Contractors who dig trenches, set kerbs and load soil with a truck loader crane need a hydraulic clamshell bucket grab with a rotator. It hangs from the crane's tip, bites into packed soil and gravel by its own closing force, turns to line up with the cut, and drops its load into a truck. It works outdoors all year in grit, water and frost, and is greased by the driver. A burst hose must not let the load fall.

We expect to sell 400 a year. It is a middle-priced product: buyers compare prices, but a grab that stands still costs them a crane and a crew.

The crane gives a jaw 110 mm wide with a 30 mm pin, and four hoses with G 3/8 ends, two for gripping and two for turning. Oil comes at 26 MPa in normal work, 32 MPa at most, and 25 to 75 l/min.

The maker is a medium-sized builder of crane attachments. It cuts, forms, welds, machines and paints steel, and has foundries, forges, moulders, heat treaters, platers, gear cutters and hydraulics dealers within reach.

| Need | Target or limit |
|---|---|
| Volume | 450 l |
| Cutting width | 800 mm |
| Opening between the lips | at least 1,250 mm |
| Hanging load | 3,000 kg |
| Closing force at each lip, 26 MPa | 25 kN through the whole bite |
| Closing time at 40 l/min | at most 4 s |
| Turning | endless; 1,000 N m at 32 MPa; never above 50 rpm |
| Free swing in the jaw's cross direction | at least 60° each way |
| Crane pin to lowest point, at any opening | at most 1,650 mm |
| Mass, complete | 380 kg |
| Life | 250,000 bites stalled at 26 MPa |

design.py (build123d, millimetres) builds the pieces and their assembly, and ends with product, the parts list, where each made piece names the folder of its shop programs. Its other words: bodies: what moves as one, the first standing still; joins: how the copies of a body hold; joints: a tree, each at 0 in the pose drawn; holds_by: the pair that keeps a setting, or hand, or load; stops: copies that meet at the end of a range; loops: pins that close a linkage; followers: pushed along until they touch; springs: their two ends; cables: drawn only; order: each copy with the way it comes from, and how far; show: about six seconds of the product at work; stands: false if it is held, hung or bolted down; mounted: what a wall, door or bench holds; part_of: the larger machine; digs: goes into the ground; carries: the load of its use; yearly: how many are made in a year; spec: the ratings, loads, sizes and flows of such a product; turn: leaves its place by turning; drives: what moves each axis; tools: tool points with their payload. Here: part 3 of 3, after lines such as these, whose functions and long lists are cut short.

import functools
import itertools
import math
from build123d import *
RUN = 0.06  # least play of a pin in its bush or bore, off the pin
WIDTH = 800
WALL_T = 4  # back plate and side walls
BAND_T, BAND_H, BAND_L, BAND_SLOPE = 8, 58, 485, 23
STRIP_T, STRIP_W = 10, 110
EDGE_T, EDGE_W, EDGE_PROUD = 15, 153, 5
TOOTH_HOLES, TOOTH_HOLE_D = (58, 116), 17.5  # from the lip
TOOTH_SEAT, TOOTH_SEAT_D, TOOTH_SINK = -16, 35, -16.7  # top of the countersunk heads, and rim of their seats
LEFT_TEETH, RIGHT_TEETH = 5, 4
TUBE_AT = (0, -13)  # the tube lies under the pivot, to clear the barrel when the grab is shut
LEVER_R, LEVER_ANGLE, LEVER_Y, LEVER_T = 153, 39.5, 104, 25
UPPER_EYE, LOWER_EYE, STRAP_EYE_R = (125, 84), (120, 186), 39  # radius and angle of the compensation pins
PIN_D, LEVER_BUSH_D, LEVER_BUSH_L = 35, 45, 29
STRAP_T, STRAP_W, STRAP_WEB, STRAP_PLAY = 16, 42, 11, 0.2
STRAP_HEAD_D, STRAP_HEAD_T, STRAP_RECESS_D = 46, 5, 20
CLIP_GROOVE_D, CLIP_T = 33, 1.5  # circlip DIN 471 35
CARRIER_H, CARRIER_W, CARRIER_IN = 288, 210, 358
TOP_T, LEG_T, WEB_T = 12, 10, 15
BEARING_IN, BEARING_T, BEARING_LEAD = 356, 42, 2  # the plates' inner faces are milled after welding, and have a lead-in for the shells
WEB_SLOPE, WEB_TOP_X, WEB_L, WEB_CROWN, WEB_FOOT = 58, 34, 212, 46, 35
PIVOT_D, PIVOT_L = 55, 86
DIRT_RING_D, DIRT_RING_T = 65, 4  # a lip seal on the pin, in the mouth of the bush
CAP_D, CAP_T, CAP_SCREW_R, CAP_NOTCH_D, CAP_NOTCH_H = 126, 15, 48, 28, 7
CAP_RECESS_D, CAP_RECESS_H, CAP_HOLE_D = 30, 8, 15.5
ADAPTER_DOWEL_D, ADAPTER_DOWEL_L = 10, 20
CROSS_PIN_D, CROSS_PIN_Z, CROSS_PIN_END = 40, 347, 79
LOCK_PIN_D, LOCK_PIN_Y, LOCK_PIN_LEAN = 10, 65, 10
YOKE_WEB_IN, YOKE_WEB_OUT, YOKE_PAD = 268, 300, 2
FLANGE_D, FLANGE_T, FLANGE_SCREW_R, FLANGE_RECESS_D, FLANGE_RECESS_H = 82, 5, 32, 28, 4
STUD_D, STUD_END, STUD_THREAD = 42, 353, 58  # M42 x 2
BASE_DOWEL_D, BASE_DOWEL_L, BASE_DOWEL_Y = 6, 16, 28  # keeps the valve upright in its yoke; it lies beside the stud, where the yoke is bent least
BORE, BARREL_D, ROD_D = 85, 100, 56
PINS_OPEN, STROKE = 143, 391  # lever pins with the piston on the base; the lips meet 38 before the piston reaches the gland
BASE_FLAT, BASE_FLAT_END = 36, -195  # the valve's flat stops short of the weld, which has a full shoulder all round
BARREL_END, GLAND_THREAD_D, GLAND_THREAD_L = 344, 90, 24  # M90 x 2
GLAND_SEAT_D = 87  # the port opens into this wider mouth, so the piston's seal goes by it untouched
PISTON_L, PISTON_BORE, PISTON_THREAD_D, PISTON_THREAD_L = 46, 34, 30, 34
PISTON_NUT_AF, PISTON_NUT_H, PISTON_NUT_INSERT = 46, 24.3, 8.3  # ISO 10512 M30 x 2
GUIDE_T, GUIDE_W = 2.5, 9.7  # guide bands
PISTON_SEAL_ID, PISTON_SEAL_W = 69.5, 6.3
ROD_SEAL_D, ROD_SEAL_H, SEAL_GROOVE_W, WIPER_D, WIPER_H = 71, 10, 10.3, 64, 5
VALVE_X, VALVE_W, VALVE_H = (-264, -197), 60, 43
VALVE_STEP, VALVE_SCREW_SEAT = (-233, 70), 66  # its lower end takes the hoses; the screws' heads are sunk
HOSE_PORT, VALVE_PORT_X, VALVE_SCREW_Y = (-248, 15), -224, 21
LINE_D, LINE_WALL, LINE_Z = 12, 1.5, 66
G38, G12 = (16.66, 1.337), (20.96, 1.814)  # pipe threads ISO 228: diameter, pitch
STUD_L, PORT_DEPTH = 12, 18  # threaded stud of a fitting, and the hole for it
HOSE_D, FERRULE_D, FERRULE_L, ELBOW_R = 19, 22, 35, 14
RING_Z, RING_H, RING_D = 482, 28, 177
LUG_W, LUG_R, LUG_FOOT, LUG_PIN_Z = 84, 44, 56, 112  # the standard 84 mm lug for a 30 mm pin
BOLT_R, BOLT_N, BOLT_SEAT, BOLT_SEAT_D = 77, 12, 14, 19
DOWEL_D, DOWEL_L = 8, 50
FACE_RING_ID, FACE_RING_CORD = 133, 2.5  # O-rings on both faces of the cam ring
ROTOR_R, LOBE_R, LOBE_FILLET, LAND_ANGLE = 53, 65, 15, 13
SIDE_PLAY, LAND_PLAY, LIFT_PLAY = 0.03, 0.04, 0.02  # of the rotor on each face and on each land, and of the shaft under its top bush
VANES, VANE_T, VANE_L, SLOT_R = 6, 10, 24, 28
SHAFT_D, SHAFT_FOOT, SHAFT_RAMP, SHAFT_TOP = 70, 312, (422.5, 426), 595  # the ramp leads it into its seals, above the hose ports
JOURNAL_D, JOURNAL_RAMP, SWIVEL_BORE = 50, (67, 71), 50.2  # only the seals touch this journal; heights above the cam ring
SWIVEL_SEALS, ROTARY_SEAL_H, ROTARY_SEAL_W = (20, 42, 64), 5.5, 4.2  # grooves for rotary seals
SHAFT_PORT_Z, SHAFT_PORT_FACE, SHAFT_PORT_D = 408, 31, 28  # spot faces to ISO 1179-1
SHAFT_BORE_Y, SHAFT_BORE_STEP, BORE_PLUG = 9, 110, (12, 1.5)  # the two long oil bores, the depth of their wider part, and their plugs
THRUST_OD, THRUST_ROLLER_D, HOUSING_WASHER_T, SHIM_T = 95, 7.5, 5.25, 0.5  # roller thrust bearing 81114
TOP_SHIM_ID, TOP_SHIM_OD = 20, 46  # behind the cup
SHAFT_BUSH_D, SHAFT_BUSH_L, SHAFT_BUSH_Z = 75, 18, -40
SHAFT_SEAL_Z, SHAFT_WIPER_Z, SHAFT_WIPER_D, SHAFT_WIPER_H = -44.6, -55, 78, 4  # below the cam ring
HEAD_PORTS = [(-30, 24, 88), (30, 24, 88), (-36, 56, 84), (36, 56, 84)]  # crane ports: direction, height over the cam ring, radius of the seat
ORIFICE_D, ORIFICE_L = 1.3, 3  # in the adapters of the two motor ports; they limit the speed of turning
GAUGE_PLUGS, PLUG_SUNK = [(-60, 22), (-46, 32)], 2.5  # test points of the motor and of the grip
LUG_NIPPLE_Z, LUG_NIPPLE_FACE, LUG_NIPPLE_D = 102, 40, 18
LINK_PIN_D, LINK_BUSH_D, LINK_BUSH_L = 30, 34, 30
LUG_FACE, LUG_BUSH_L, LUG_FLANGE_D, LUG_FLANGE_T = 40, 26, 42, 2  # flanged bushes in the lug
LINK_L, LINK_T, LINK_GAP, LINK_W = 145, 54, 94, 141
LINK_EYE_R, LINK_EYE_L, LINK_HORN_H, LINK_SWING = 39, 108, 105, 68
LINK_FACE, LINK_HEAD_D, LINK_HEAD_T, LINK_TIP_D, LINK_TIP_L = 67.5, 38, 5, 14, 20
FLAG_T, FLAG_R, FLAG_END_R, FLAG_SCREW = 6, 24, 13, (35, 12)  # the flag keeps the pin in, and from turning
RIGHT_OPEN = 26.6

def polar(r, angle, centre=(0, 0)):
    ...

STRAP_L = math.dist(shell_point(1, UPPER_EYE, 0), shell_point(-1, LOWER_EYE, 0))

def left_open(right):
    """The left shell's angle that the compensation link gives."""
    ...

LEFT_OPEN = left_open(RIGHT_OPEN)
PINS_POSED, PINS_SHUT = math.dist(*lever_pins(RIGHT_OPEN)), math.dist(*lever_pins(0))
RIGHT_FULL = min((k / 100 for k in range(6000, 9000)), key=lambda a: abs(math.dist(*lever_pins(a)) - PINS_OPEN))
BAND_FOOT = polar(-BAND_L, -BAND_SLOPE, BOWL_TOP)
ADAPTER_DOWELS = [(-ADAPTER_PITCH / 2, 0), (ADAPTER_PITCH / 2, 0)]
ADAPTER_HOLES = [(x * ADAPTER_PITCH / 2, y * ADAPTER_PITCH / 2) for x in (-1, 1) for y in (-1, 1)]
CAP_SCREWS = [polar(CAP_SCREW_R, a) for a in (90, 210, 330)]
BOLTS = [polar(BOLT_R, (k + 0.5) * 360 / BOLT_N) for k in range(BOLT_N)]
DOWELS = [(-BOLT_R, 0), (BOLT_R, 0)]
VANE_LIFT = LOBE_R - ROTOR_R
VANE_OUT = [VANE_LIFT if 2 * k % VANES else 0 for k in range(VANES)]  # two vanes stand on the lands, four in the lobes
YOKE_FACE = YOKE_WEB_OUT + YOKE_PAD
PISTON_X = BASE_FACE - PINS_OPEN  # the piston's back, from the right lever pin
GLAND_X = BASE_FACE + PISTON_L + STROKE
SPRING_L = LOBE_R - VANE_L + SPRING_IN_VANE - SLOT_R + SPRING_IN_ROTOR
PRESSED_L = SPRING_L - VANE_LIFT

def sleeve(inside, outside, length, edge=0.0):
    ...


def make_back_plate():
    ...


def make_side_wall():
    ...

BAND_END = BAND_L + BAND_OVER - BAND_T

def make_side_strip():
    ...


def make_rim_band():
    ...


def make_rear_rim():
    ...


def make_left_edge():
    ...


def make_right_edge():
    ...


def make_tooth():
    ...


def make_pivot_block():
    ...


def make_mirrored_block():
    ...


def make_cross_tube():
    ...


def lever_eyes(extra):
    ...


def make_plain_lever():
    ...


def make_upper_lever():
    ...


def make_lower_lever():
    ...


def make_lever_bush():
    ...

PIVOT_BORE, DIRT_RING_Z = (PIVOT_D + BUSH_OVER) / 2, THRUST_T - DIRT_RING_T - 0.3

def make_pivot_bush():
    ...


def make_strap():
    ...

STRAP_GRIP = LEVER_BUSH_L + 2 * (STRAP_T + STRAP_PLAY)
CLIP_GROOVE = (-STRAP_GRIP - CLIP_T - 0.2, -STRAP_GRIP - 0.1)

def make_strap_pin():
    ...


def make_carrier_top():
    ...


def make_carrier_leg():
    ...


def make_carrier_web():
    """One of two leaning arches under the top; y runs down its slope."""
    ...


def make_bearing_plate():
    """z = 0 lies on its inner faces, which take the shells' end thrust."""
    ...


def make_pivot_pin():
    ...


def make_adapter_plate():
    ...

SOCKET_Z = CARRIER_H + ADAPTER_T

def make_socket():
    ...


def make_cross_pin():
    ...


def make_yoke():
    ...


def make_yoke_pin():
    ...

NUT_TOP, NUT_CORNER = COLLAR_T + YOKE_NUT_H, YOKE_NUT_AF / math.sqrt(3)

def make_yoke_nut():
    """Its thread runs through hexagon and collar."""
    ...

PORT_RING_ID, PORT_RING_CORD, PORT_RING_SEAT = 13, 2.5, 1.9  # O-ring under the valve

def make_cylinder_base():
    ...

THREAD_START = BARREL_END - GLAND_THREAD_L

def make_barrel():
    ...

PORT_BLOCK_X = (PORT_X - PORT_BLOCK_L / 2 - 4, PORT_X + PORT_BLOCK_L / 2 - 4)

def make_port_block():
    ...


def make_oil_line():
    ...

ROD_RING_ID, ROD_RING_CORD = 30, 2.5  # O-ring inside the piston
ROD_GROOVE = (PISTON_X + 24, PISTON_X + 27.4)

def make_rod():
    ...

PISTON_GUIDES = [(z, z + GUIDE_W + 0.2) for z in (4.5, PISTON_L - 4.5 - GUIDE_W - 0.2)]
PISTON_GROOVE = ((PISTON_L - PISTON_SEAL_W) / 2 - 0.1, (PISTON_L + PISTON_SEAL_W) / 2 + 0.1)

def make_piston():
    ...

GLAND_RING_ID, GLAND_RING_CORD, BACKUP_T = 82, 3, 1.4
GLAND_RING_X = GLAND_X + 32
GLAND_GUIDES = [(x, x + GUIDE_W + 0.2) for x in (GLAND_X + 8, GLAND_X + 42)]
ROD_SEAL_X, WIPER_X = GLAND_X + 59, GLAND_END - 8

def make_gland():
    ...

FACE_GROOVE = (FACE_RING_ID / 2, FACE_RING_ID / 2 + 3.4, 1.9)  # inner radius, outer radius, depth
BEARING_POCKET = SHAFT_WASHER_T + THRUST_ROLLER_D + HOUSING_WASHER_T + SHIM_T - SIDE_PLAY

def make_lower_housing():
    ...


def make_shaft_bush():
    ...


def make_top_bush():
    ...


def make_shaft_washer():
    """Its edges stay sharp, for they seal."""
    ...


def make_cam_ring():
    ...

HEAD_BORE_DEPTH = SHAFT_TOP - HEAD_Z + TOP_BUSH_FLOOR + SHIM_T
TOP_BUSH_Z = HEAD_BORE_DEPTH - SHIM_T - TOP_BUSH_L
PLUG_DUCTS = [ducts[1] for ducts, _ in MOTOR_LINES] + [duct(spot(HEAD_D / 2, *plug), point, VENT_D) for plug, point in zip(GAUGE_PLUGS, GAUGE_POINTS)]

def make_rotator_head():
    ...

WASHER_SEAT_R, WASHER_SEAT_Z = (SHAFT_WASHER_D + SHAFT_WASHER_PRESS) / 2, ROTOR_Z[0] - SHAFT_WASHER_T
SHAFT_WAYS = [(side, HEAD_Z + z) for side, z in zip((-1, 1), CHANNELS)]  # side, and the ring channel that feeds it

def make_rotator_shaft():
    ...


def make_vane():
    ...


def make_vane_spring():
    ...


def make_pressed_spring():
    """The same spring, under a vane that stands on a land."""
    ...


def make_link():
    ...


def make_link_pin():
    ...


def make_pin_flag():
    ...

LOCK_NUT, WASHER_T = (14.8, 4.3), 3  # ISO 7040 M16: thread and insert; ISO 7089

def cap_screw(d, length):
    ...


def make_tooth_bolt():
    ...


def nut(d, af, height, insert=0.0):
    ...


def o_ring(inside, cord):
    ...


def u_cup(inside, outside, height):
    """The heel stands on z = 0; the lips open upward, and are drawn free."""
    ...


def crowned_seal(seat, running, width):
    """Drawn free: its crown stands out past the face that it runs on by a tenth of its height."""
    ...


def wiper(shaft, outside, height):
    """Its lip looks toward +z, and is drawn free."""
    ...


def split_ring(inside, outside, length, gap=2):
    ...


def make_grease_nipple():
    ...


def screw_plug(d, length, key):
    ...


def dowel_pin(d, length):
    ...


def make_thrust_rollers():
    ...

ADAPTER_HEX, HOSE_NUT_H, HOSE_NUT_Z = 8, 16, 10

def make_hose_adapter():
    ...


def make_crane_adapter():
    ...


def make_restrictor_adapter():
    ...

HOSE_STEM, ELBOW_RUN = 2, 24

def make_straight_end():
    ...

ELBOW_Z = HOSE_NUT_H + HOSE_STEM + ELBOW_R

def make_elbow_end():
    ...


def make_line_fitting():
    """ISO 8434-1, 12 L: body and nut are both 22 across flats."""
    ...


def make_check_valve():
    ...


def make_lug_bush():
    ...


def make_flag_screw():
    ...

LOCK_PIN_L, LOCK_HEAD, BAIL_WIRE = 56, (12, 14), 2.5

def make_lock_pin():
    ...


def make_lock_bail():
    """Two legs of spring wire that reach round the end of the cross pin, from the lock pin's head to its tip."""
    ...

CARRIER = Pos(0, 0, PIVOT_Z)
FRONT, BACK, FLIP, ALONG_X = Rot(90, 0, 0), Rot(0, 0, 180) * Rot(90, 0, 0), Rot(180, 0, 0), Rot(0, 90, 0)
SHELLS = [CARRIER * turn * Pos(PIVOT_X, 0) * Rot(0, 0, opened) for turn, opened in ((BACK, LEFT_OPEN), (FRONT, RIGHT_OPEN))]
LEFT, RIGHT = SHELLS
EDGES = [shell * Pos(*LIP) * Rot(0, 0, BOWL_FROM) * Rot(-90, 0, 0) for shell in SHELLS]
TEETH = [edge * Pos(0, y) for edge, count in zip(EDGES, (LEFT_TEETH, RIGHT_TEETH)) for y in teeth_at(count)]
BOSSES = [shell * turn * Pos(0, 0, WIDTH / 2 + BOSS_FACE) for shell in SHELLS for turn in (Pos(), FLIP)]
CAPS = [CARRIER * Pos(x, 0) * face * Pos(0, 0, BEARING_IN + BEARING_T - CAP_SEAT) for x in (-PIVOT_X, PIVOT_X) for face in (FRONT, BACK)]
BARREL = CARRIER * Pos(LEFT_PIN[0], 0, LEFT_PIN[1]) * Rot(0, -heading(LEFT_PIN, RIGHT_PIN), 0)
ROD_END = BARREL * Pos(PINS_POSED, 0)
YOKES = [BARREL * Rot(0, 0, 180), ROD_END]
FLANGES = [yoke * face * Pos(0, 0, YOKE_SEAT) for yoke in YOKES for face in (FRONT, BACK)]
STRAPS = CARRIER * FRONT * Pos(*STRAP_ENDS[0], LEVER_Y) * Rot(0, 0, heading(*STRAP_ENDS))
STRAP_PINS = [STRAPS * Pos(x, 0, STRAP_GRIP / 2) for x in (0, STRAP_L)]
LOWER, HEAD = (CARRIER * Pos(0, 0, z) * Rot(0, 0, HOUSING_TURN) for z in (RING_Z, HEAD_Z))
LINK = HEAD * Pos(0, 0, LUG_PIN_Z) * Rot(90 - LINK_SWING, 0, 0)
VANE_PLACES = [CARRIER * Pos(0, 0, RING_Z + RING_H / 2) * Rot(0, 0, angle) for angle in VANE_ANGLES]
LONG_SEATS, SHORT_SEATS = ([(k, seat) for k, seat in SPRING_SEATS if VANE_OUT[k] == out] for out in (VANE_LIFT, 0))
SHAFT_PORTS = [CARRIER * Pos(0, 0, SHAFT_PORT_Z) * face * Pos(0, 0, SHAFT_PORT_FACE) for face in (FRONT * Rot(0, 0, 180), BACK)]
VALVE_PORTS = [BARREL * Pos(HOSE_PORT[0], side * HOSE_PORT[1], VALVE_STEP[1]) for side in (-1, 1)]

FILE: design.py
CRANE_PORTS = [HEAD * Rot(0, 0, angle) * Pos(seat, 0, z) * ALONG_X for angle, z, seat in HEAD_PORTS]
PLUG_PLACES = [HEAD * Plane(mouth + way * PLUG_SUNK, z_dir=-way).location for mouth, way, _, _ in PLUG_DUCTS]
CROSS = CARRIER * Pos(0, 0, CROSS_PIN_Z) * Rot(0, -LOCK_PIN_LEAN, 0)
LOCK = CROSS * Pos(0, -LOCK_PIN_Y, CROSS_PIN_D / 2) * Rot(0, 0, 180)
PIN_TOP = HEAD * Pos(0, 0, LUG_PIN_Z)
FLAG = LINK * Plane.YZ.offset(LINK_FACE).location

if __name__ == "__main__":
    wall, strip, band, rim, back, tube = make_side_wall(), make_side_strip(), make_rim_band(), make_rear_rim(), make_back_plate(), make_cross_tube()
    block, mirrored_block, plain_lever, lever_bush = make_pivot_block(), make_mirrored_block(), make_plain_lever(), make_lever_bush()
    tooth, tooth_bolt, lock_nut = make_tooth(), make_tooth_bolt(), nut(16, 24, *LOCK_NUT)
    pivot_bush, dirt_ring, pivot_pin = make_pivot_bush(), wiper(PIVOT_D, DIRT_RING_D + 0.1, DIRT_RING_T), make_pivot_pin()
    leg, web, bearing_plate = make_carrier_leg(), make_carrier_web(), make_bearing_plate()
    strap, strap_pin, circlip = make_strap(), make_strap_pin(), split_ring(CLIP_GROOVE_D, 41, CLIP_T, 6)
    yoke, yoke_pin, yoke_nut = make_yoke(), make_yoke_pin(), make_yoke_nut()
    piston_guide, rod_guide = split_ring(BORE - 2 * GUIDE_T, BORE - RUN, GUIDE_W), split_ring(ROD_D, ROD_D + 2 * GUIDE_T, GUIDE_W)
    vane, spring, pressed_spring = make_vane(), make_vane_spring(), make_pressed_spring()
    swivel_seal, shaft_seal = (crowned_seal(d + 2 * ROTARY_SEAL_H, d, ROTARY_SEAL_W - 0.2) for d in (JOURNAL_D, SHAFT_D))
    face_ring, link_bush = o_ring(FACE_RING_ID + 0.8, FACE_RING_CORD), sleeve(LINK_PIN_D, LINK_BUSH_D, LINK_BUSH_L, 0.4)
    dowel, adapter_dowel, plug, bore_plug = dowel_pin(DOWEL_D, DOWEL_L), dowel_pin(ADAPTER_DOWEL_D, ADAPTER_DOWEL_L), screw_plug(10, 8, 5), screw_plug(BORE_PLUG[0], 10, 6)
    nipple, hose_adapter, crane_adapter, restrictor_adapter = make_grease_nipple(), make_hose_adapter(), make_crane_adapter(), make_restrictor_adapter()
    elbow_end, straight_end, line_fitting = make_elbow_end(), make_straight_end(), make_line_fitting()
    cap_bolt, flange_bolt, adapter_bolt, housing_bolt, valve_bolt = cap_screw(14, 30), cap_screw(10, 20), cap_screw(16, 60), cap_screw(10, 60), cap_screw(8, 45)
    washer, lug_bush = sleeve(17, 30, WASHER_T), make_lug_bush()
    on_band = Pos(*BAND_FOOT) * Rot(0, 0, -BAND_SLOPE)
    lever_places = [LEFT * Pos(0, 0, LEVER_Y), LEFT * Pos(0, 0, -LEVER_Y), RIGHT * Pos(0, 0, LEVER_Y), RIGHT * Pos(0, 0, -LEVER_Y)]
    assembly = Compound(children=[
        *[s * back for s in SHELLS],  # Back plate
        *[s * Pos(0, 0, z) * wall for s in SHELLS for z in (WIDTH / 2 - BAND_T, BAND_T - WIDTH / 2 - WALL_T)],  # Side wall
        *[s * Pos(0, 0, z) * strip for s in SHELLS for z in (WIDTH / 2 - STRIP_T, -WIDTH / 2)],  # Side strip
        *[s * on_band * side * Pos(-BAND_END / 2, 0, WIDTH / 2 - BAND_T) * band for s in SHELLS for side in (Pos(BAND_END / 2, 0), Pos(BAND_END / 2, 0) * Rot(0, 180, 0))],  # Rim band
        *[s * on_band * Pos(BAND_END, 0) * ALONG_X * rim for s in SHELLS],  # Rear rim
        EDGES[0] * make_left_edge(),  # Left edge-1
        EDGES[1] * make_right_edge(),  # Right edge-1
        *[t * tooth for t in TEETH],  # Tooth
        *[t * Pos(x, 0, TOOTH_SEAT) * FLIP * tooth_bolt for t in TEETH for x in TOOTH_HOLES],  # Tooth bolt

        *[t * Pos(x, 0, EDGE_T) * lock_nut for t in TEETH for x in TOOTH_HOLES],  # Tooth nut
        *[s * Pos(0, 0, WIDTH / 2) * block for s in SHELLS],  # Pivot block
        *[s * Pos(0, 0, -WIDTH / 2) * mirrored_block for s in SHELLS],  # Mirrored block
        *[s * Pos(*TUBE_AT) * tube for s in SHELLS],  # Cross tube
        *[lever_places[k] * plain_lever for k in (0, 3)],  # Plain lever
        lever_places[1] * make_lower_lever(),  # Lower lever-1
        lever_places[2] * make_upper_lever(),  # Upper lever-1
        *[p * Pos(*eye, -LEVER_BUSH_L / 2) * lever_bush for p, extra in zip(lever_places, (None, LOWER_EYE, UPPER_EYE, None)) for eye in lever_eyes(extra)],  # Lever bush
        *[b * pivot_bush for b in BOSSES],  # Pivot bush
        *[b * Pos(0, 0, DIRT_RING_Z) * dirt_ring for b in BOSSES],  # Dirt ring
        *[STRAPS * Pos(STRAP_L / 2, 0, side * (STRAP_GRIP - STRAP_T) / 2) * strap for side in (1, -1)],  # Strap
        *[p * strap_pin for p in STRAP_PINS],  # Strap pin
        *[p * Pos(0, 0, CLIP_GROOVE[1] - CLIP_T) * circlip for p in STRAP_PINS],  # Circlip
        CARRIER * Pos(0, 0, CARRIER_H - TOP_T) * make_carrier_top(),  # Carrier top-1
        *[CARRIER * face * Pos(0, 0, CARRIER_IN) * leg for face in (FRONT, BACK)],  # Carrier leg
        *[CARRIER * face * Pos(0, 0, BEARING_IN) * bearing_plate for face in (FRONT, BACK)],  # Bearing plate
        *[CARRIER * Rot(0, 0, turn) * Pos(0, WEB_TOP_X, CARRIER_H - TOP_T) * Rot(-WEB_SLOPE, 0, 0) * Pos(0, 0, -WEB_T) * web for turn in (90, -90)],  # Carrier web
        *[c * pivot_pin for c in CAPS],  # Pivot pin
        *[c * Pos(x, y, CAP_T - CAP_NOTCH_H) * cap_bolt for c in CAPS for x, y in CAP_SCREWS],  # Cap screw
        CARRIER * Pos(0, 0, CARRIER_H) * make_adapter_plate(),  # Adapter plate-1
        CARRIER * Pos(0, 0, SOCKET_Z) * make_socket(),  # Socket-1
        *[CARRIER * Pos(x, y, CARRIER_H - ADAPTER_DOWEL_L / 2) * adapter_dowel for x, y in ADAPTER_DOWELS],  # Adapter dowel
        *[CARRIER * Pos(x, y, z) * washer for z in (SOCKET_Z, CARRIER_H - TOP_T - WASHER_T) for x, y in ADAPTER_HOLES],  # Adapter washer
        *[CARRIER * Pos(x, y, SOCKET_Z + WASHER_T) * adapter_bolt for x, y in ADAPTER_HOLES],  # Adapter screw
        *[CARRIER * Pos(x, y, CARRIER_H - TOP_T - WASHER_T) * FLIP * lock_nut for x, y in ADAPTER_HOLES],  # Adapter nut
        CROSS * Rot(-90, 0, 0) * make_cross_pin(),  # Cross pin-1
        LOCK * make_lock_pin(),  # Lock pin-1
        LOCK * Pos(0, 0, LOCK_HEAD[1] / 2) * make_lock_bail(),  # Lock bail-1
        *[y * yoke for y in YOKES],  # Yoke
        *[f * yoke_pin for f in FLANGES],  # Yoke pin
        *[f * Pos(x, 0, FLANGE_T) * flange_bolt for f in FLANGES for x in (-FLANGE_SCREW_R, FLANGE_SCREW_R)],  # Flange screw
        *[y * Pos(YOKE_FACE, 0) * ALONG_X * yoke_nut for y in YOKES],  # Yoke nut
        BARREL * make_cylinder_base(),  # Cylinder base-1
        BARREL * Pos(-YOKE_WEB_IN - BASE_DOWEL_L / 2, -BASE_DOWEL_Y) * ALONG_X * dowel_pin(BASE_DOWEL_D, BASE_DOWEL_L),  # Base dowel-1
        BARREL * make_barrel(),  # Barrel-1
        BARREL * make_port_block(),  # Port block-1
        BARREL * make_gland(),  # Gland-1
        *[BARREL * Pos(x + 0.1, 0) * ALONG_X * rod_guide for x, _ in GLAND_GUIDES],  # Rod guide
        BARREL * Pos(ROD_SEAL_X + SEAL_GROOVE_W, 0) * Rot(0, -90, 0) * u_cup(ROD_D, ROD_SEAL_D, ROD_SEAL_H),  # Rod seal-1
        BARREL * Pos(WIPER_X, 0) * ALONG_X * wiper(ROD_D, WIPER_D, WIPER_H),  # Wiper-1
        BARREL * Pos(GLAND_RING_X + 2, 0) * ALONG_X * o_ring(GLAND_RING_ID - 0.4, GLAND_RING_CORD),  # Gland ring-1
        BARREL * Pos(GLAND_RING_X + 4, 0) * ALONG_X * sleeve(GLAND_RING_ID + 0.2, GLAND_SEAT_D, BACKUP_T),  # Backup ring-1
        BARREL * make_check_valve(),  # Check valve-1
        BARREL * Pos(VALVE_PORT_X, 0, BASE_FLAT - PORT_RING_SEAT / 2) * o_ring(PORT_RING_ID, PORT_RING_CORD),  # Valve ring-1
        *[BARREL * Pos(VALVE_PORT_X, y, VALVE_SCREW_SEAT) * valve_bolt for y in (-VALVE_SCREW_Y, VALVE_SCREW_Y)],  # Valve screw
        *[BARREL * Pos(x, 0, LINE_Z) * Rot(0, turn, 0) * Rot(0, 0, 30) * line_fitting for x, turn in ((VALVE_X[1], 90), (PORT_BLOCK_X[0], -90))],  # Line fitting
        BARREL * make_oil_line(),  # Oil line-1
        ROD_END * make_rod(),  # Rod-1
        ROD_END * Pos(PISTON_X, 0) * ALONG_X * make_piston(),  # Piston-1
        ROD_END * Pos(PISTON_X, 0) * Rot(0, -90, 0) * nut(PISTON_THREAD_D, PISTON_NUT_AF, PISTON_NUT_H, PISTON_NUT_INSERT),  # Piston nut-1
        ROD_END * Pos(sum(ROD_GROOVE) / 2, 0) * ALONG_X * o_ring(ROD_RING_ID - 0.5, ROD_RING_CORD),  # Piston ring-1
        ROD_END * Pos(PISTON_X + PISTON_GROOVE[0] + 0.1, 0) * ALONG_X * crowned_seal(PISTON_SEAL_ID, BORE, PISTON_SEAL_W),  # Piston seal-1
        *[ROD_END * Pos(PISTON_X + x + 0.1, 0) * ALONG_X * piston_guide for x, _ in PISTON_GUIDES],  # Piston guide
        LOWER * make_lower_housing(),  # Lower housing-1
        LOWER * make_cam_ring(),  # Cam ring-1
        HEAD * make_rotator_head(),  # Rotator head-1
        CARRIER * make_rotator_shaft(),  # Rotator shaft-1
        *[p * Pos(ROTOR_R - VANE_L + out, 0) * vane for p, out in zip(VANE_PLACES, VANE_OUT)],  # Vane
        *[seat * spring for _, seat in LONG_SEATS],  # Vane spring
        *[seat * pressed_spring for _, seat in SHORT_SEATS],  # Pressed spring
        LOWER * Pos(0, 0, -BEARING_POCKET) * sleeve(SHAFT_BUSH_D, THRUST_OD, SHIM_T),  # Bearing shim-1
        LOWER * Pos(0, 0, SHIM_T - BEARING_POCKET) * sleeve(SHAFT_D + 2, THRUST_OD, HOUSING_WASHER_T),  # Housing washer-1
        LOWER * Pos(0, 0, SHIM_T + HOUSING_WASHER_T - BEARING_POCKET) * make_thrust_rollers(),  # Thrust rollers-1
        CARRIER * Pos(0, 0, WASHER_SEAT_Z) * make_shaft_washer(),  # Shaft washer-1
        LOWER * Pos(0, 0, SHAFT_BUSH_Z) * make_shaft_bush(),  # Shaft bush-1
        LOWER * Pos(0, 0, SHAFT_SEAL_Z - ROTARY_SEAL_W / 2 + 0.1) * shaft_seal,  # Shaft seal-1
        LOWER * Pos(0, 0, SHAFT_WIPER_Z + SHAFT_WIPER_H) * FLIP * wiper(SHAFT_D, SHAFT_WIPER_D, SHAFT_WIPER_H),  # Shaft wiper-1
        HEAD * Pos(0, 0, TOP_BUSH_Z) * make_top_bush(),  # Top bush-1
        HEAD * Pos(0, 0, HEAD_BORE_DEPTH - SHIM_T) * sleeve(TOP_SHIM_ID, TOP_SHIM_OD, SHIM_T),  # Top shim-1
        *[HEAD * Pos(0, 0, z - ROTARY_SEAL_W / 2 + 0.1) * swivel_seal for z in SWIVEL_SEALS],  # Swivel seal
        *[LOWER * Pos(0, 0, z) * face_ring for z in (-FACE_GROOVE[2] / 2, RING_H + FACE_GROOVE[2] / 2)],  # Face ring
        *[LOWER * Pos(x, y, (RING_H - DOWEL_L) / 2) * dowel for x, y in DOWELS],  # Dowel
        *[LOWER * Pos(x, y, -BOLT_SEAT) * FLIP * housing_bolt for x, y in BOLTS],  # Housing screw
        *[p * plug for p in PLUG_PLACES],  # Plug
        *[CARRIER * Pos(0, side * SHAFT_BORE_Y, SHAFT_TOP - 0.5) * bore_plug for side, _ in SHAFT_WAYS],  # Bore plug
        *[p * restrictor_adapter for p in CRANE_PORTS[:2]],  # Restrictor adapter
        *[p * crane_adapter for p in CRANE_PORTS[2:]],  # Crane adapter
        *[p * hose_adapter for p in SHAFT_PORTS + VALVE_PORTS],  # Hose adapter
        *[p * Pos(0, 0, HOSE_NUT_Z) * elbow_end for p in SHAFT_PORTS],  # Elbow end
        *[p * Pos(0, 0, HOSE_NUT_Z) * straight_end for p in VALVE_PORTS],  # Straight end
        LINK * make_link(),  # Link-1
        *[LINK * Pos(0, LINK_L, z) * link_bush for z in (-LINK_EYE_L / 2 + 1, LINK_EYE_L / 2 - 1 - LINK_BUSH_L)],  # Link bush
        *[PIN_TOP * Rot(0, turn, 0) * Pos(0, 0, LUG_FACE) * lug_bush for turn in (-90, 90)],  # Lug bush
        LINK * make_link_pin(),  # Link pin-1
        FLAG * make_pin_flag(),  # Pin flag-1
        FLAG * Pos(*FLAG_SCREW, FLAG_T) * make_flag_screw(),  # Flag screw-1
        *[c * Pos(0, 0, CAP_T - CAP_RECESS_H) * nipple for c in CAPS],  # Grease nipple
        *[f * Pos(0, 0, FLANGE_T - FLANGE_RECESS_H) * nipple for f in FLANGES],  # Grease nipple
        *[p * Pos(0, 0, STRAP_HEAD_T - FLANGE_RECESS_H) * nipple for p in STRAP_PINS],  # Grease nipple
        HEAD * Pos(0, -LUG_NIPPLE_FACE, LUG_NIPPLE_Z) * FRONT * nipple,  # Grease nipple-11
    ])


def copies(name, first, last=None):
    return [f"{name}-{k}" for k in range(first, (last or first) + 1)]


ORANGE, BLACK, ZINC = "#f4690c paint", "black paint", "zinc steel"
S355, WEAR, CAST, ALLOY = "structural steel S355", "wear steel 450 HB", "cast steel", "alloy steel 42CrMo4"  # 42CrMo4 bar is bought quenched and tempered; its castings and forgings get a quench of their own
BRONZE, BEARING_STEEL, CASE_STEEL = "phosphor bronze", "bearing steel 100Cr6", "case-hardening steel 16MnCr5"
MADE = {
    "Back plate": (WEAR, ORANGE), "Side wall": (WEAR, ORANGE), "Rim band": (S355, ORANGE), "Rear rim": (S355, ORANGE),
    "Cross tube": ("structural steel S690", ORANGE),  # strong but still weldable; the toes of its hub welds are ground
    "Side strip": (WEAR, ORANGE), "Left edge": (WEAR, ORANGE), "Right edge": (WEAR, ORANGE),
    "Tooth": (ALLOY, ORANGE), "Pivot block": (CAST, ORANGE), "Mirrored block": (CAST, ORANGE),
    "Plain lever": (CAST, ORANGE), "Lower lever": (CAST, ORANGE), "Upper lever": (CAST, ORANGE), "Lever bush": (CASE_STEEL, "ground steel"),
    "Pivot bush": (BRONZE, "bronze"), "Strap": (ALLOY, ORANGE), "Strap pin": (ALLOY, ORANGE),
    "Carrier top": (S355, BLACK), "Carrier leg": (S355, BLACK), "Carrier web": (S355, BLACK), "Bearing plate": ("structural steel S690QL", BLACK), "Pivot pin": (CASE_STEEL, BLACK),
    "Adapter plate": (S355, BLACK), "Socket": (S355, BLACK), "Cross pin": (ALLOY, ZINC),
    "Yoke": (ALLOY, BLACK), "Yoke pin": (ALLOY, BLACK), "Yoke nut": ("steel C45", BLACK),
    "Cylinder base": (S355, BLACK), "Barrel": (S355, BLACK), "Port block": (S355, BLACK), "Oil line": ("mild steel S235", BLACK),
    "Gland": ("steel C45", BLACK), "Rod": (ALLOY, "chrome"), "Piston": ("steel C45", "steel"),
    "Lower housing": ("ductile iron", BLACK), "Rotator head": ("ductile iron", BLACK), "Rotator shaft": (ALLOY, "chrome"),
    "Cam ring": (WEAR, BLACK),  # hard as sold, so no quench spoils the cam: it is milled to size and polished, and its lands are ground
    "Vane": (BEARING_STEEL, "ground steel"), "Vane spring": ("spring steel", "steel"), "Link": (CAST, BLACK), "Link pin": (ALLOY, ZINC), "Pin flag": (S355, ZINC),
    "Shaft bush": (BRONZE, "bronze"), "Top bush": (BRONZE, "bronze"), "Shaft washer": (BEARING_STEEL, "ground steel"), "Pressed spring": ("spring steel", "steel"),
}


def thread(male, size, start, end):
    return {"male": male, "d": size[0], "pitch": size[1], "from": start, "to": end}


def along_z(male, size, start, end):
    return thread(male, size, [0, 0, start], [0, 0, end])


def bought(name, material, finish, *threads, **words):
    return {"bought": name, "material": material, "finish": finish, **({"threads": list(threads)} if threads else {}), **words}


NBR, POLYURETHANE = "rubber NBR", "TPU"
FULL_NUT = ("prevailing torque nut ISO 7040 M16, full height, class 10", "steel", ZINC, along_z(False, (16, 2), 0, LOCK_NUT[0]))
LOCK_UNIT = "tube clip pin 10 x 56 with wire bail, shaft up to 42"
HOSE_THREAD = along_z(False, G38, 0, STUD_L + ADAPTER_HEX - HOSE_NUT_Z)
CRANE_THREADS = along_z(True, G12, -STUD_L, 0), along_z(False, G38, 13 + HOSE_NUT_H, 23 + HOSE_NUT_H)
CRANE_FITTINGS = [*copies("Restrictor adapter", 1, 2), *copies("Crane adapter", 1, 2)]
BOUGHT = {
    "Tooth bolt": bought("countersunk socket screw ISO 10642 M16 x 55, 10.9", "steel", ORANGE, along_z(True, (16, 2), -55, -8.8)),
    "Tooth nut": bought(*FULL_NUT), "Adapter nut": bought(*FULL_NUT), "Adapter washer": {"bought": "ISO7089 M16"},
    "Cap screw": bought("socket cap screw ISO 4762 M14 x 30, 10.9", "steel", ZINC, along_z(True, (14, 2), -30, 0)),
    "Adapter screw": {"bought": "ISO4762 M16x60", "finish": ZINC}, "Flange screw": {"bought": "ISO4762 M10x20", "finish": ZINC},  # both class 10.9
    "Housing screw": {"bought": "ISO4762 M10x60", "finish": "blackened steel"}, "Valve screw": {"bought": "ISO4762 M8x45"},  # both class 12.9
    "Dowel": {"bought": "ISO2338 8x50"}, "Adapter dowel": {"bought": "ISO2338 10x20"}, "Base dowel": {"bought": "ISO2338 6x16"},
    "Piston nut": bought("prevailing torque nut ISO 10512 M30 x 2, class 10", "steel", "steel", along_z(False, (PISTON_THREAD_D, 2), 0, PISTON_NUT_H)),
    "Circlip": bought("external circlip DIN 471 35 x 1.5", "spring steel", "blackened steel", flexible=True),
    "Flag screw": {"bought": "ISO4017 M10x20", "finish": ZINC},
    "Lock pin": bought(LOCK_UNIT, "mild steel", ZINC), "Lock bail": bought(LOCK_UNIT, "spring steel", ZINC, flexible=True),
    "Dirt ring": bought("pin dust seal 55 x 65 x 4, NBR lip on a steel ring", NBR, "black rubber"), "Gland ring": bought("O-ring 82 x 3, NBR 90", NBR, "black rubber"),
    "Piston ring": bought("O-ring 30 x 2.5, NBR 90", NBR, "black rubber"), "Valve ring": bought("O-ring 13 x 2.5, NBR 90", NBR, "black rubber"),
    "Face ring": bought("O-ring 134 x 2.5, NBR 90", NBR, "black rubber"), "Backup ring": bought("backup ring 82 x 87 x 1.4", "TPU", "white plastic"),
    "Rod seal": bought("hydraulic rod seal 56 x 71 x 10, polyurethane u-cup, 400 bar", POLYURETHANE, "blue"),
    "Shaft seal": bought("rotary pressure seal 70 x 81 x 4.2, polyurethane slide ring on an NBR O-ring, 400 bar", POLYURETHANE, "blue"),
    "Shaft wiper": bought("dirt wiper for turning shafts 70 x 78 x 4, polyurethane", POLYURETHANE, "blue"),
    "Wiper": bought("rod wiper 56 x 64 x 5, polyurethane", POLYURETHANE, "blue"),
    "Piston seal": bought("double-acting piston seal 85 x 69.5 x 6.3, polyurethane, 400 bar", POLYURETHANE, "blue"),
    "Swivel seal": bought("rotary pressure seal 50 x 61 x 4.2, polyurethane slide ring on an NBR O-ring, 400 bar", POLYURETHANE, "blue"),
    "Rod guide": bought("split guide band 56 x 61 x 9.7, fabric resin", "phenolic laminate", "brown plastic"),
    "Piston guide": bought("split guide band 85 x 80 x 9.7, fabric resin", "phenolic laminate", "brown plastic"),
    "Thrust rollers": bought("axial cylindrical roller and cage assembly K81114, 70 x 95 x 7.5", BEARING_STEEL, "bright steel", grams=92),
    "Housing washer": bought("housing washer GS81114, 72 x 95 x 5.25", BEARING_STEEL, "ground steel"),
    "Bearing shim": bought("shim ring DIN 988 75 x 95 x 0.5, chosen in steps of 0.01", "spring steel", "steel"),
    "Top shim": bought("precision shim ring 20 x 46 x 0.5, chosen in steps of 0.01", "spring steel", "steel"),
    "Link bush": bought("wrapped composite bush 30 x 34 x 30", "steel backed bronze and PTFE", "bronze"),
    "Lug bush": bought("flanged composite bush 30 x 34 x 26", "steel backed bronze and PTFE", "bronze"),
    "Grease nipple": bought("cone-head lubricating nipple M10 x 1, short", ZINC, ZINC, along_z(True, (10, 1), -5.5, 0)),
    "Plug": bought("taper screw plug DIN 906 M10x1, hexagon socket 5", "steel", "blackened steel", along_z(True, (10, 1), -8, 0)),
    "Bore plug": bought("taper screw plug DIN 906 M12x1.5, hexagon socket 6", "steel", "blackened steel", along_z(True, BORE_PLUG, -10, 0)),
    "Crane adapter": bought("swivel adapter G 1/2 male to G 3/8 nut, with seal, 400 bar", "steel", ZINC, *CRANE_THREADS),
    "Restrictor adapter": bought(f"swivel adapter G 1/2 male to G 3/8 nut, with fixed orifice {ORIFICE_D} and seal, 400 bar", "steel", ZINC, *CRANE_THREADS),
    "Hose adapter": bought("double nipple G 3/8, 60 degree cone, with seal, 400 bar", "steel", ZINC, along_z(True, G38, -STUD_L, 0), along_z(True, G38, ADAPTER_HEX, ADAPTER_HEX + STUD_L)),
    "Elbow end": bought("crimped 90 degree hose end DN10, G 3/8 swivel nut, 330 bar", "steel", ZINC, HOSE_THREAD),
    "Straight end": bought("crimped straight hose end DN10, G 3/8 swivel nut, 330 bar", "steel", ZINC, HOSE_THREAD),
    "Line fitting": bought("cutting-ring stud coupling 12 L, G 3/8, 400 bar", "steel", BLACK, along_z(True, G38, -STUD_L, 0)),
    "Check valve": bought("pilot-operated check valve, flanged, G 3/8, 350 bar, 140 l/min", "steel", BLACK,
                          *[thread(False, G38, [HOSE_PORT[0], y, VALVE_STEP[1]], [HOSE_PORT[0], y, VALVE_STEP[1] - STUD_L - 1]) for y in (-HOSE_PORT[1], HOSE_PORT[1])],
                          thread(False, G38, [VALVE_X[1], 0, LINE_Z], [VALVE_X[1] - STUD_L - 1, 0, LINE_Z])),
}
PIECES = {**{name: {"folder": name.lower().replace(" ", "_"), "material": material, "finish": finish} for name, (material, finish) in MADE.items()}, **BOUGHT}
PIECES["Barrel"]["threads"] = [thread(False, (GLAND_THREAD_D, 2), [THREAD_START, 0, 0], [BARREL_END, 0, 0])]
PIECES["Gland"]["threads"] = [thread(True, (GLAND_THREAD_D, 2), [THREAD_START + 1, 0, 0], [BARREL_END - 4, 0, 0])]
PIECES["Yoke nut"]["threads"] = [along_z(False, (STUD_D, 2), 0, NUT_TOP)]
PIECES["Cylinder base"]["threads"] = [thread(True, (STUD_D, 2), [-STUD_END, 0, 0], [STUD_THREAD - STUD_END, 0, 0])]
PIECES["Rod"]["threads"] = [thread(True, (STUD_D, 2), [STUD_END, 0, 0], [STUD_END - STUD_THREAD, 0, 0]), thread(True, (PISTON_THREAD_D, 2), [PISTON_X - PISTON_THREAD_L, 0, 0], [PISTON_X + 2, 0, 0])]


def at(place, *point):
    return [round(v, 3) for v in (place * Pos(*point)).position]


def way(place, *direction):
    return [round(v, 5) for v in (place * Pos(*direction)).position - place.position]


def put(names, source=None, travel=None, **words):
    return {"put": names if isinstance(names, list) else [names], **({"from": source, "travel": travel} if source else {}), **words}


def route(names, *moves):
    return put(names, path=[list(move) for move in moves])


UP, DOWN, TO_FRONT, TO_BACK, TO_LEFT = [0, 0, 1], [0, 0, -1], [0, -1, 0], [0, 1, 0], [-1, 0, 0]
INWARD, OUTWARD, OVER = way(BARREL, 1, 0, 0), way(BARREL, -1, 0, 0), way(BARREL, 0, 0, 1)
PIN_LEFT, PIN_RIGHT = way(HEAD, -1, 0, 0), way(HEAD, 1, 0, 0)
SHELL_LEVERS = [["Plain lever-1", "Lower lever-1"], ["Upper lever-1", "Plain lever-2"]]
LEVER_BUSHES = {"Plain lever-1": [1], "Lower lever-1": [2, 3], "Upper lever-1": [4, 5], "Plain lever-2": [6]}
SHELL_TEETH = [(1, LEFT_TEETH), (LEFT_TEETH + 1, LEFT_TEETH + RIGHT_TEETH)]


def shell_parts(k):
    """The copies, joins and steps of the left (0) or right (1) shell."""
    shell, edge_place, (first, last) = SHELLS[k], EDGES[k], SHELL_TEETH[k]
    back, rim, tube, edge = f"Back plate-{k + 1}", f"Rear rim-{k + 1}", f"Cross tube-{k + 1}", ("Left edge-1", "Right edge-1")[k]
    walls, strips, bands, bushes, rings = (copies(n, 2 * k + 1, 2 * k + 2) for n in ("Side wall", "Side strip", "Rim band", "Pivot bush", "Dirt ring"))
    blocks, levers = [f"Pivot block-{k + 1}", f"Mirrored block-{k + 1}"], SHELL_LEVERS[k]
    teeth, bolts, nuts = copies("Tooth", first, last), copies("Tooth bolt", 2 * first - 1, 2 * last), copies("Tooth nut", 2 * first - 1, 2 * last)
    eyes = [(name, f"Lever bush-{n}") for name in levers for n in LEVER_BUSHES[name]]
    sides = [way(shell, 0, 0, 1), way(shell, 0, 0, -1)]
    # MAG welds; wear steel and castings are preheated
    welds = [(back, edge), (back, rim)]
    for wall, strip, band, block, arm in zip(walls, strips, bands, blocks, levers):
        welds += [(back, wall), (wall, strip), (strip, edge), (wall, band), (band, rim), (block, wall), (block, strip), (block, band), (block, tube), (arm, tube)]
    joins = [[a, b, "weld"] for a, b in welds] + [[b, a, "press"] for a, b in [*eyes, *zip(blocks, bushes), *zip(bushes, rings)]]
    axle = [put(tube)] + [put(name, side, 420) for pair in (levers, blocks) for name, side in zip(pair, sides)]
    steps = [put(back), put(edge, way(edge_place, -1, 0, 0), 60)]
    steps += [put(name, side, 40) for group in (walls, strips, bands) for name, side in zip(group, sides)]
    steps += [put(rim, way(shell, *polar(1, 90 - BAND_SLOPE), 0), 80), {"group": f"axle {k + 1}", "steps": axle}, put(f"@axle {k + 1}", way(shell, 0, 1, 0), 320)]
    steps += [put(bush, side, 130) for bush, side in zip(bushes, sides)]
    steps += [route(bush, [45 * v for v in sides[0]], [0, 0, 300]) for _, bush in eyes]
    steps += [put(teeth, way(edge_place, 0, 0, -1), 60), put(bolts, way(edge_place, 0, 0, -1), 80), put(nuts, way(edge_place, 0, 0, 1), 40)]
    steps += [put(name, side, 80) for name, side in zip(rings, sides)]
    parts = [back, rim, tube, edge, *walls, *strips, *bands, *bushes, *rings, *blocks, *levers, *teeth, *bolts, *nuts, *[bush for _, bush in eyes]]
    return parts, joins, steps


LEFT_SHELL, RIGHT_SHELL = shell_parts(0), shell_parts(1)
FRAME = ["Carrier top-1", *copies("Carrier leg", 1, 2), *copies("Carrier web", 1, 2), *copies("Bearing plate", 1, 2)]
FRAME_WELDS = [*[("Carrier top-1", name) for name in FRAME[1:5]], *[(f"Carrier leg-{a}", f"Carrier web-{b}") for a in (1, 2) for b in (1, 2)],
               *[(f"Carrier leg-{k}", f"Bearing plate-{k}") for k in (1, 2)], ("Adapter plate-1", "Socket-1"), ("Barrel-1", "Cylinder base-1"), ("Barrel-1", "Port block-1"), ("Link pin-1", "Pin flag-1")]
VANE_WAYS = [way(place, 1, 0, 0) for place in VANE_PLACES]
STRAP_WAY = way(STRAPS, 1, 0, 0)
SPRINGS = [(f"{name}-{n + 1}", k, seat, length) for name, seats, length in (("Vane spring", LONG_SEATS, SPRING_L), ("Pressed spring", SHORT_SEATS, PRESSED_L)) for n, (k, seat) in enumerate(seats)]
# One vane seals each lobe at every angle, and the others are balanced, so flow and torque are even.
SWEPT = 2 * math.pi * (LOBE_R**2 - (ROTOR_R + LAND_PLAY) ** 2) * RING_H  # mm3 of oil for one turn of the rotator
TORQUE = 0.85 * SWEPT / (2000 * math.pi)  # N m for each MPa; seals, vane tips and bearings take 15 %
WORKING, HIGHEST, FLOW = 26, 32, 40e6 / 60  # MPa, MPa, mm3 a second
PISTON_AREA = math.pi * BORE**2 / 4
OPENED, SHUT = round(PINS_OPEN - PINS_POSED, 2), round(PINS_SHUT - PINS_POSED, 2)
HOSE_START = SHAFT_PORT_FACE + HOSE_NUT_Z + ELBOW_Z


def hose(side):
    """From an elbow on the rotator shaft, in an arch over the left shell, down to the valve."""
    lift = 3 * side
    return {"d": HOSE_D, "finish": "black rubber", "through": [
        ["carrier", at(CARRIER, 2 - ELBOW_RUN - FERRULE_L, side * HOSE_START, SHAFT_PORT_Z), TO_LEFT],
        ["carrier", at(CARRIER, -185, side * 66, 457 + lift), [-0.86, -0.06 * side, 0.5]],
        ["barrel", at(CARRIER, -345, side * 42, 520 + lift), [-1, -0.12 * side, 0]],
        ["barrel", at(CARRIER, -457, side * 22, 385), [-0.05, -0.08 * side, -1]],
        ["barrel", at(BARREL, HOSE_PORT[0], side * HOSE_PORT[1], VALVE_STEP[1] + HOSE_NUT_Z + HOSE_NUT_H + HOSE_STEM + FERRULE_L - 2), way(BARREL, 0, 0, -1)]]}


product = {
    "name": "Clamshell digging grab, 450 l, with rotator",
    "yearly": 400,
    "part_of": "truck loader crane",
    "stands": False,
    "mounted": ["Link-1"],
    "digs": ["Left edge-1", "Right edge-1", *copies("Tooth", 1, 9), *copies("Tooth bolt", 1, 18), *copies("Side strip", 1, 4), *copies("Side wall", 1, 4), *copies("Back plate", 1, 2)],
    "pieces": PIECES,

    "bodies": {
        "link": ["Link-1", *copies("Link bush", 1, 2), "Link pin-1", "Pin flag-1", "Flag screw-1"],
        "rotator": ["Rotator head-1", "Cam ring-1", "Lower housing-1", "Bearing shim-1", "Housing washer-1", "Shaft bush-1", "Shaft seal-1", "Shaft wiper-1", "Top bush-1", "Top shim-1", "Grease nipple-11",
                    *copies("Swivel seal", 1, len(SWIVEL_SEALS)), *copies("Face ring", 1, 2), *copies("Dowel", 1, 2), *copies("Housing screw", 1, BOLT_N), *copies("Plug", 1, 4), *CRANE_FITTINGS, *copies("Lug bush", 1, 2)],
        "carrier": [*FRAME, "Rotator shaft-1", "Shaft washer-1", *copies("Bore plug", 1, 2), *[name for name, *_ in SPRINGS], *copies("Hose adapter", 1, 2), *copies("Elbow end", 1, 2),
                    "Adapter plate-1", "Socket-1", "Cross pin-1", "Lock pin-1", "Lock bail-1", *copies("Adapter dowel", 1, 2), *copies("Adapter washer", 1, 8), *copies("Adapter screw", 1, 4), *copies("Adapter nut", 1, 4),
                    *copies("Pivot pin", 1, 4), *copies("Cap screw", 1, 12), *copies("Grease nipple", 1, 4)],
        "thrust rollers": ["Thrust rollers-1"],
        **{f"vane {k}": [f"Vane-{k}"] for k in range(1, VANES + 1)},
        "left shell": LEFT_SHELL[0],
        "right shell": RIGHT_SHELL[0],
        "compensation link": [*copies("Strap", 1, 2), *copies("Strap pin", 1, 2), *copies("Circlip", 1, 2), *copies("Grease nipple", 9, 10)],
        "barrel": ["Barrel-1", "Cylinder base-1", "Base dowel-1", "Port block-1", "Gland-1", *copies("Rod guide", 1, 2), "Rod seal-1", "Wiper-1", "Gland ring-1", "Backup ring-1", "Check valve-1", "Valve ring-1",
                   *copies("Valve screw", 1, 2), *copies("Line fitting", 1, 2), "Oil line-1", *copies("Hose adapter", 3, 4), *copies("Straight end", 1, 2),
                   "Yoke-1", "Yoke nut-1", *copies("Yoke pin", 1, 2), *copies("Flange screw", 1, 4), *copies("Grease nipple", 5, 6)],
        "rod": ["Rod-1", "Piston-1", "Piston nut-1", "Piston ring-1", "Piston seal-1", *copies("Piston guide", 1, 2),
                "Yoke-2", "Yoke nut-2", *copies("Yoke pin", 3, 4), *copies("Flange screw", 5, 8), *copies("Grease nipple", 7, 8)],
    },
    # Yoke nuts, gland, plugs and all screws without a lock nut go in with thread locker, which is no join of its own here
    "joins": [
        *LEFT_SHELL[1], *RIGHT_SHELL[1], *[[a, b, "weld"] for a, b in FRAME_WELDS],
        *[[f"{bush}-{k}", eye, "press"] for bush, eye in (("Link bush", "Link-1"), ("Lug bush", "Rotator head-1")) for k in (1, 2)],
        *[[name, "Lower housing-1", "press"] for name in ("Shaft bush-1", "Dowel-1", "Dowel-2")],
        ["Top bush-1", "Rotator head-1", "press"], ["Shaft washer-1", "Rotator shaft-1", "press"], ["Base dowel-1", "Cylinder base-1", "press"],
        *[[name, "Carrier top-1", "press"] for name in copies("Adapter dowel", 1, 2)],
        *[["Oil line-1", name, "crimp"] for name in copies("Line fitting", 1, 2)],  # nuts drive cutting rings into the tube, and can be undone
        *[[f"Circlip-{k}", f"Strap pin-{k}", "snap"] for k in (1, 2)],
    ],
    "joints": [
        {"name": "swing", "type": "hinge", "on": "link", "moves": "rotator", "at": at(PIN_TOP, 0, 0, 0), "axis": PIN_LEFT, "range": [0, 2 * LINK_SWING], "holds_by": "load"},
        {"name": "turn", "type": "hinge", "on": "rotator", "moves": "carrier", "at": at(LOWER, 0, 0, 0), "axis": UP},
        {"name": "thrust rollers", "type": "hinge", "on": "rotator", "moves": "thrust rollers", "at": at(LOWER, 0, 0, 0), "axis": UP},  # the cage follows at half speed
        *[{"name": f"vane {k + 1}", "type": "slide", "on": "carrier", "moves": f"vane {k + 1}", "at": at(place, ROTOR_R, 0, 0), "axis": VANE_WAYS[k], "range": [-VANE_OUT[k], VANE_LIFT - VANE_OUT[k]]}
          for k, place in enumerate(VANE_PLACES)],
        {"name": "left shell", "type": "hinge", "on": "carrier", "moves": "left shell", "at": at(LEFT, 0, 0, 0), "axis": TO_BACK, "range": [round(-LEFT_OPEN, 2), round(left_open(RIGHT_FULL) - LEFT_OPEN, 2)]},
        {"name": "right shell", "type": "hinge", "on": "carrier", "moves": "right shell", "at": at(RIGHT, 0, 0, 0), "axis": TO_FRONT, "range": [-RIGHT_OPEN, round(RIGHT_FULL - RIGHT_OPEN, 2)]},
        {"name": "compensation", "type": "hinge", "on": "right shell", "moves": "compensation link", "at": at(STRAPS, STRAP_L, 0, 0), "axis": TO_FRONT},
        {"name": "left yoke", "type": "hinge", "on": "left shell", "moves": "barrel", "at": at(BARREL, 0, 0, 0), "axis": TO_FRONT},
        {"name": "grip", "type": "slide", "on": "barrel", "moves": "rod", "at": at(BARREL, GLAND_X, 0, 0), "axis": INWARD, "range": [OPENED, SHUT]},
    ],
    "loops": [
        {"between": ["compensation link", "left shell"], "at": at(STRAPS, 0, 0, 0), "axis": TO_FRONT},
        {"between": ["rod", "right shell"], "at": at(ROD_END, 0, 0, 0), "axis": TO_FRONT},
    ],
    "stops": [
        {"joint": "grip", "at": OPENED, "between": ["Piston-1", "Cylinder base-1"]},
        {"joint": "grip", "at": SHUT, "between": ["Left edge-1", "Right edge-1"]},
        *[{"joint": "swing", "at": end, "between": ["Link-1", "Rotator head-1"]} for end in (0, 2 * LINK_SWING)],
    ],
    "followers": [{"joint": f"vane {k}", "between": [f"Vane-{k}", "Cam ring-1"], "toward": 1} for k in range(1, VANES + 1)],
    "springs": [{"copy": name, "from": ["carrier", at(seat, 0, 0, 0)], "to": [f"vane {k + 1}", at(seat, 0, 0, length)]} for name, k, seat, length in SPRINGS],
    "drives": [
        # the vane motor has no brake: oil trapped by the crane's valve damps it, and it slips under a steady torque; the port restrictors limit its speed and the crane's valve meters it
        {"joint": "turn", "by": ["Cam ring-1", "Rotator shaft-1"], "rated": round(TORQUE * WORKING, -1), "peak": round(TORQUE * HIGHEST, -1), "speed": 150},
        # the cylinder as it closes; it opens with 57 % of the force and 1.8 times the speed, and the check valve holds it against opening only
        {"joint": "grip", "by": ["Barrel-1", "Rod-1"], "rated": round(PISTON_AREA * WORKING, -2), "peak": round(PISTON_AREA * HIGHEST, -2), "speed": round(FLOW / PISTON_AREA), "brake": True},
    ],
    "tools": [{"on": "Right edge-1", "at": at(EDGES[1], 0, 0, 0), "payload_kg": 3000}],  # the two shells share this load
    "carries": [{"on": copies("Back plate", 1, 2), "newtons": 29430}],
    # There is no electric part. The crane supplies oil at 26 to 32 MPa and 25 to 75 l/min, and has the valves, the relief valve and the stop button.
    # Turning: Restrictor adapter-1 and -2, two crossed ducts each in the head, ports over the ramps of both lobes.
    # Closing: Crane adapter-1, ring channel, front bore of the shaft, front hose, check valve, cylinder base, piston side.
    # Opening: Crane adapter-2, ring channel, rear bore of the shaft, rear hose, pilot of the check valve, oil line, port block, rod side.
    "cables": [hose(-1), hose(1)],
    "order": [
        {"group": "frame", "steps": [put("Carrier top-1"), put(copies("Carrier web", 1, 2), DOWN, 220), put("Carrier leg-1", TO_FRONT, 30), put("Carrier leg-2", TO_BACK, 30), put(copies("Bearing plate", 1, 2), DOWN, 40)]},
        put("@frame"),
        {"group": "left shell", "steps": LEFT_SHELL[2]},
        route("@left shell", (-420, 0, -200), (-200, 0, 0)),
        put(["Pivot pin-1"], TO_FRONT, 110), put(["Pivot pin-2"], TO_BACK, 110),
        {"group": "right shell", "steps": RIGHT_SHELL[2]},
        route("@right shell", (420, 0, -200), (200, 0, 0)),
        put(["Pivot pin-3"], TO_FRONT, 110), put(["Pivot pin-4"], TO_BACK, 110),
        put([*copies("Cap screw", 1, 3), *copies("Cap screw", 7, 9), "Grease nipple-1", "Grease nipple-3"], TO_FRONT, 50),
        put([*copies("Cap screw", 4, 6), *copies("Cap screw", 10, 12), "Grease nipple-2", "Grease nipple-4"], TO_BACK, 50),
        route("Strap-2", [420 * v for v in STRAP_WAY]), route("Strap-1", [420 * v for v in STRAP_WAY]),
        route("Strap pin-1", (0, -80, 0), (0, 0, -800)), route("Strap pin-2", (0, -80, 0), (300, 0, 0), (0, 0, 300)),
        route("Circlip-1", (0, 30, 0), (0, 0, -800)), route("Circlip-2", (0, 30, 0), (300, 0, 0), (0, 0, 300)),
        route("Grease nipple-9", (0, -30, 0), (0, 0, -800)), route("Grease nipple-10", (0, -30, 0), (300, 0, 0), (0, 0, 300)),
        {"group": "gland", "steps": [put("Gland-1"), put("Rod guide-1", in_place="opened"), put("Rod guide-2", in_place="opened"), put("Rod seal-1", INWARD, 60), put("Wiper-1", INWARD, 30),
                                     put("Backup ring-1", OUTWARD, 60), put("Gland ring-1", OUTWARD, 60)]},
        {"group": "piston", "steps": [put("Piston-1"), put("Piston seal-1", OUTWARD, 50), put("Piston guide-1", in_place="opened"), put("Piston guide-2", in_place="opened")]},
        # the gland goes on over the rod's taper, before the piston
        {"group": "rod", "steps": [put("Rod-1"), put("@gland", OUTWARD, 340), put("Piston ring-1", OUTWARD, 70), put("@piston", OUTWARD, 100), put("Piston nut-1", OUTWARD, 40)]},
        {"group": "valve", "steps": [put("Check valve-1"), put("Line fitting-1", INWARD, 30), put(copies("Hose adapter", 3, 4), OVER, 30)]},
        {"group": "cylinder", "steps": [
            put("Barrel-1"), put("Cylinder base-1", OUTWARD, 30), put("Port block-1", OVER, 30), put("Base dowel-1", OUTWARD, 100), put("@rod", INWARD, 340),
            put("Line fitting-2", OUTWARD, 30), put("Oil line-1", OUTWARD, 500), put("Valve ring-1", OVER, 30), put("@valve", OUTWARD, 200), put(copies("Valve screw", 1, 2), OVER, 70),
            put("Yoke-1", OUTWARD, 460), put("Yoke nut-1", OUTWARD, 70)]},
        put("@cylinder", OUTWARD, 1350),
        put("Yoke-2", INWARD, 460), put("Yoke nut-2", INWARD, 70),
        put(["Yoke pin-2", "Yoke pin-3"], TO_FRONT, 320), put(["Yoke pin-1", "Yoke pin-4"], TO_BACK, 320),
        put([*copies("Flange screw", 3, 6), *copies("Grease nipple", 6, 7)], TO_FRONT, 320),
        put([*copies("Flange screw", 1, 2), *copies("Flange screw", 7, 8), "Grease nipple-5", "Grease nipple-8"], TO_BACK, 320),
        {"group": "adapter", "steps": [put("Adapter plate-1"), put("Socket-1", UP, 30)]},
        put(copies("Adapter dowel", 1, 2), UP, 30), put("@adapter", UP, 40), put(copies("Adapter washer", 1, 4), UP, 100), put(copies("Adapter screw", 1, 4), UP, 150),
        *[route(copies(name, first + k, first + k + 1), (0, 0, -26), (side * 80, 0, 0), (0, 0, 200)) for name, first in (("Adapter washer", 5), ("Adapter nut", 1)) for k, side in ((0, -1), (2, 1))],
        {"group": "rotor", "steps": [put("Rotator shaft-1"), put(copies("Bore plug", 1, 2), UP, 20), put("Shaft washer-1", DOWN, 190),
                                     *[put(name, VANE_WAYS[k], 60) for name, k, _, _ in SPRINGS], *[put(f"Vane-{k + 1}", VANE_WAYS[k], 60) for k in range(VANES)]]},
        {"group": "head", "steps": [put("Rotator head-1"), put("Top shim-1", DOWN, 100), put("Top bush-1", DOWN, 100), *[put(name, DOWN, 80) for name in copies("Swivel seal", 1, len(SWIVEL_SEALS))[::-1]], put("Face ring-2", DOWN, 20),
                                    put("Lug bush-1", PIN_LEFT, 80), put("Lug bush-2", PIN_RIGHT, 80), put("Grease nipple-11", way(HEAD, 0, -1, 0), 60),
                                    *[put(f"Plug-{k + 1}", way(place, 0, 0, 1), 30) for k, place in enumerate(PLUG_PLACES)],
                                    *[put(name, way(place, 0, 0, 1), 40) for name, place in zip(CRANE_FITTINGS, CRANE_PORTS)]]},
        {"group": "rotator", "steps": [
            put("Lower housing-1"), put("Shaft seal-1", DOWN, 30), put("Shaft wiper-1", DOWN, 30), put("Shaft bush-1", UP, 60), put(copies("Dowel", 1, 2), UP, 30), put("Face ring-1", UP, 60),
            put("Bearing shim-1", UP, 60), put("Housing washer-1", UP, 60), put("Thrust rollers-1", UP, 60),
            put("@rotor", UP, 220), put("Cam ring-1", UP, 130), put("@head", UP, 100), put(copies("Housing screw", 1, BOLT_N), DOWN, 170)]},
        put("@rotator", UP, 120), put("Cross pin-1", TO_BACK, 420), put("Lock pin-1", path=[way(LOCK, 0, 0, 62), [0, -400, 0]]), put("Lock bail-1", TO_FRONT, 400),
        put("Hose adapter-1", TO_FRONT, 400), put("Hose adapter-2", TO_BACK, 400), put("Elbow end-1", TO_FRONT, 400), put("Elbow end-2", TO_BACK, 400), put(copies("Straight end", 1, 2), OVER, 80),
        {"group": "link", "steps": [put("Link-1"), put("Link bush-1", way(LINK, 0, 0, -1), 90), put("Link bush-2", way(LINK, 0, 0, 1), 90)]},
        {"group": "link pin", "steps": [put("Link pin-1"), put("Pin flag-1", PIN_LEFT, 180)]},
        put("@link", way(LINK, 0, 1, 0), 200), put("@link pin", PIN_RIGHT, 200), put("Flag screw-1", PIN_RIGHT, 60),
    ],
    "show": [
        {"move": {"grip": OPENED}, "seconds": 1.2}, {"move": {"turn": 90}, "seconds": 0.7}, {"move": {"grip": SHUT}, "seconds": 3},
        {"move": {"swing": 12, "turn": 180}, "seconds": 0.7}, {"move": {"swing": 0, "turn": 360}, "seconds": 1.2}, {"move": {"grip": 0}, "seconds": 0.5},
    ],
    "spec": {
        "grams": 380000,
        "size": [None, WIDTH, None],
        "loads": [{"in": "Barrel-1", "bar": 10 * HIGHEST}, {"joint": "turn", "newton_metres": 1000}],
        "mates": [[name, "G3/8"] for name in CRANE_FITTINGS],
        "work": [{"drive": "grip", "by": "fluid", "out": "right shell", "travel": round(RIGHT_FULL), "newtons": 36e6, "rated": round(PISTON_AREA * WORKING, -2)}],
        "flows": [{"of": "hydraulic oil", "bar": 10 * HIGHEST, "in": at(port, 0, 0, 20), "out": at(outlet, 0, 0, 10), "bore": 4} for port, outlet in zip(CRANE_PORTS[2:], SHAFT_PORTS)],
    },
}
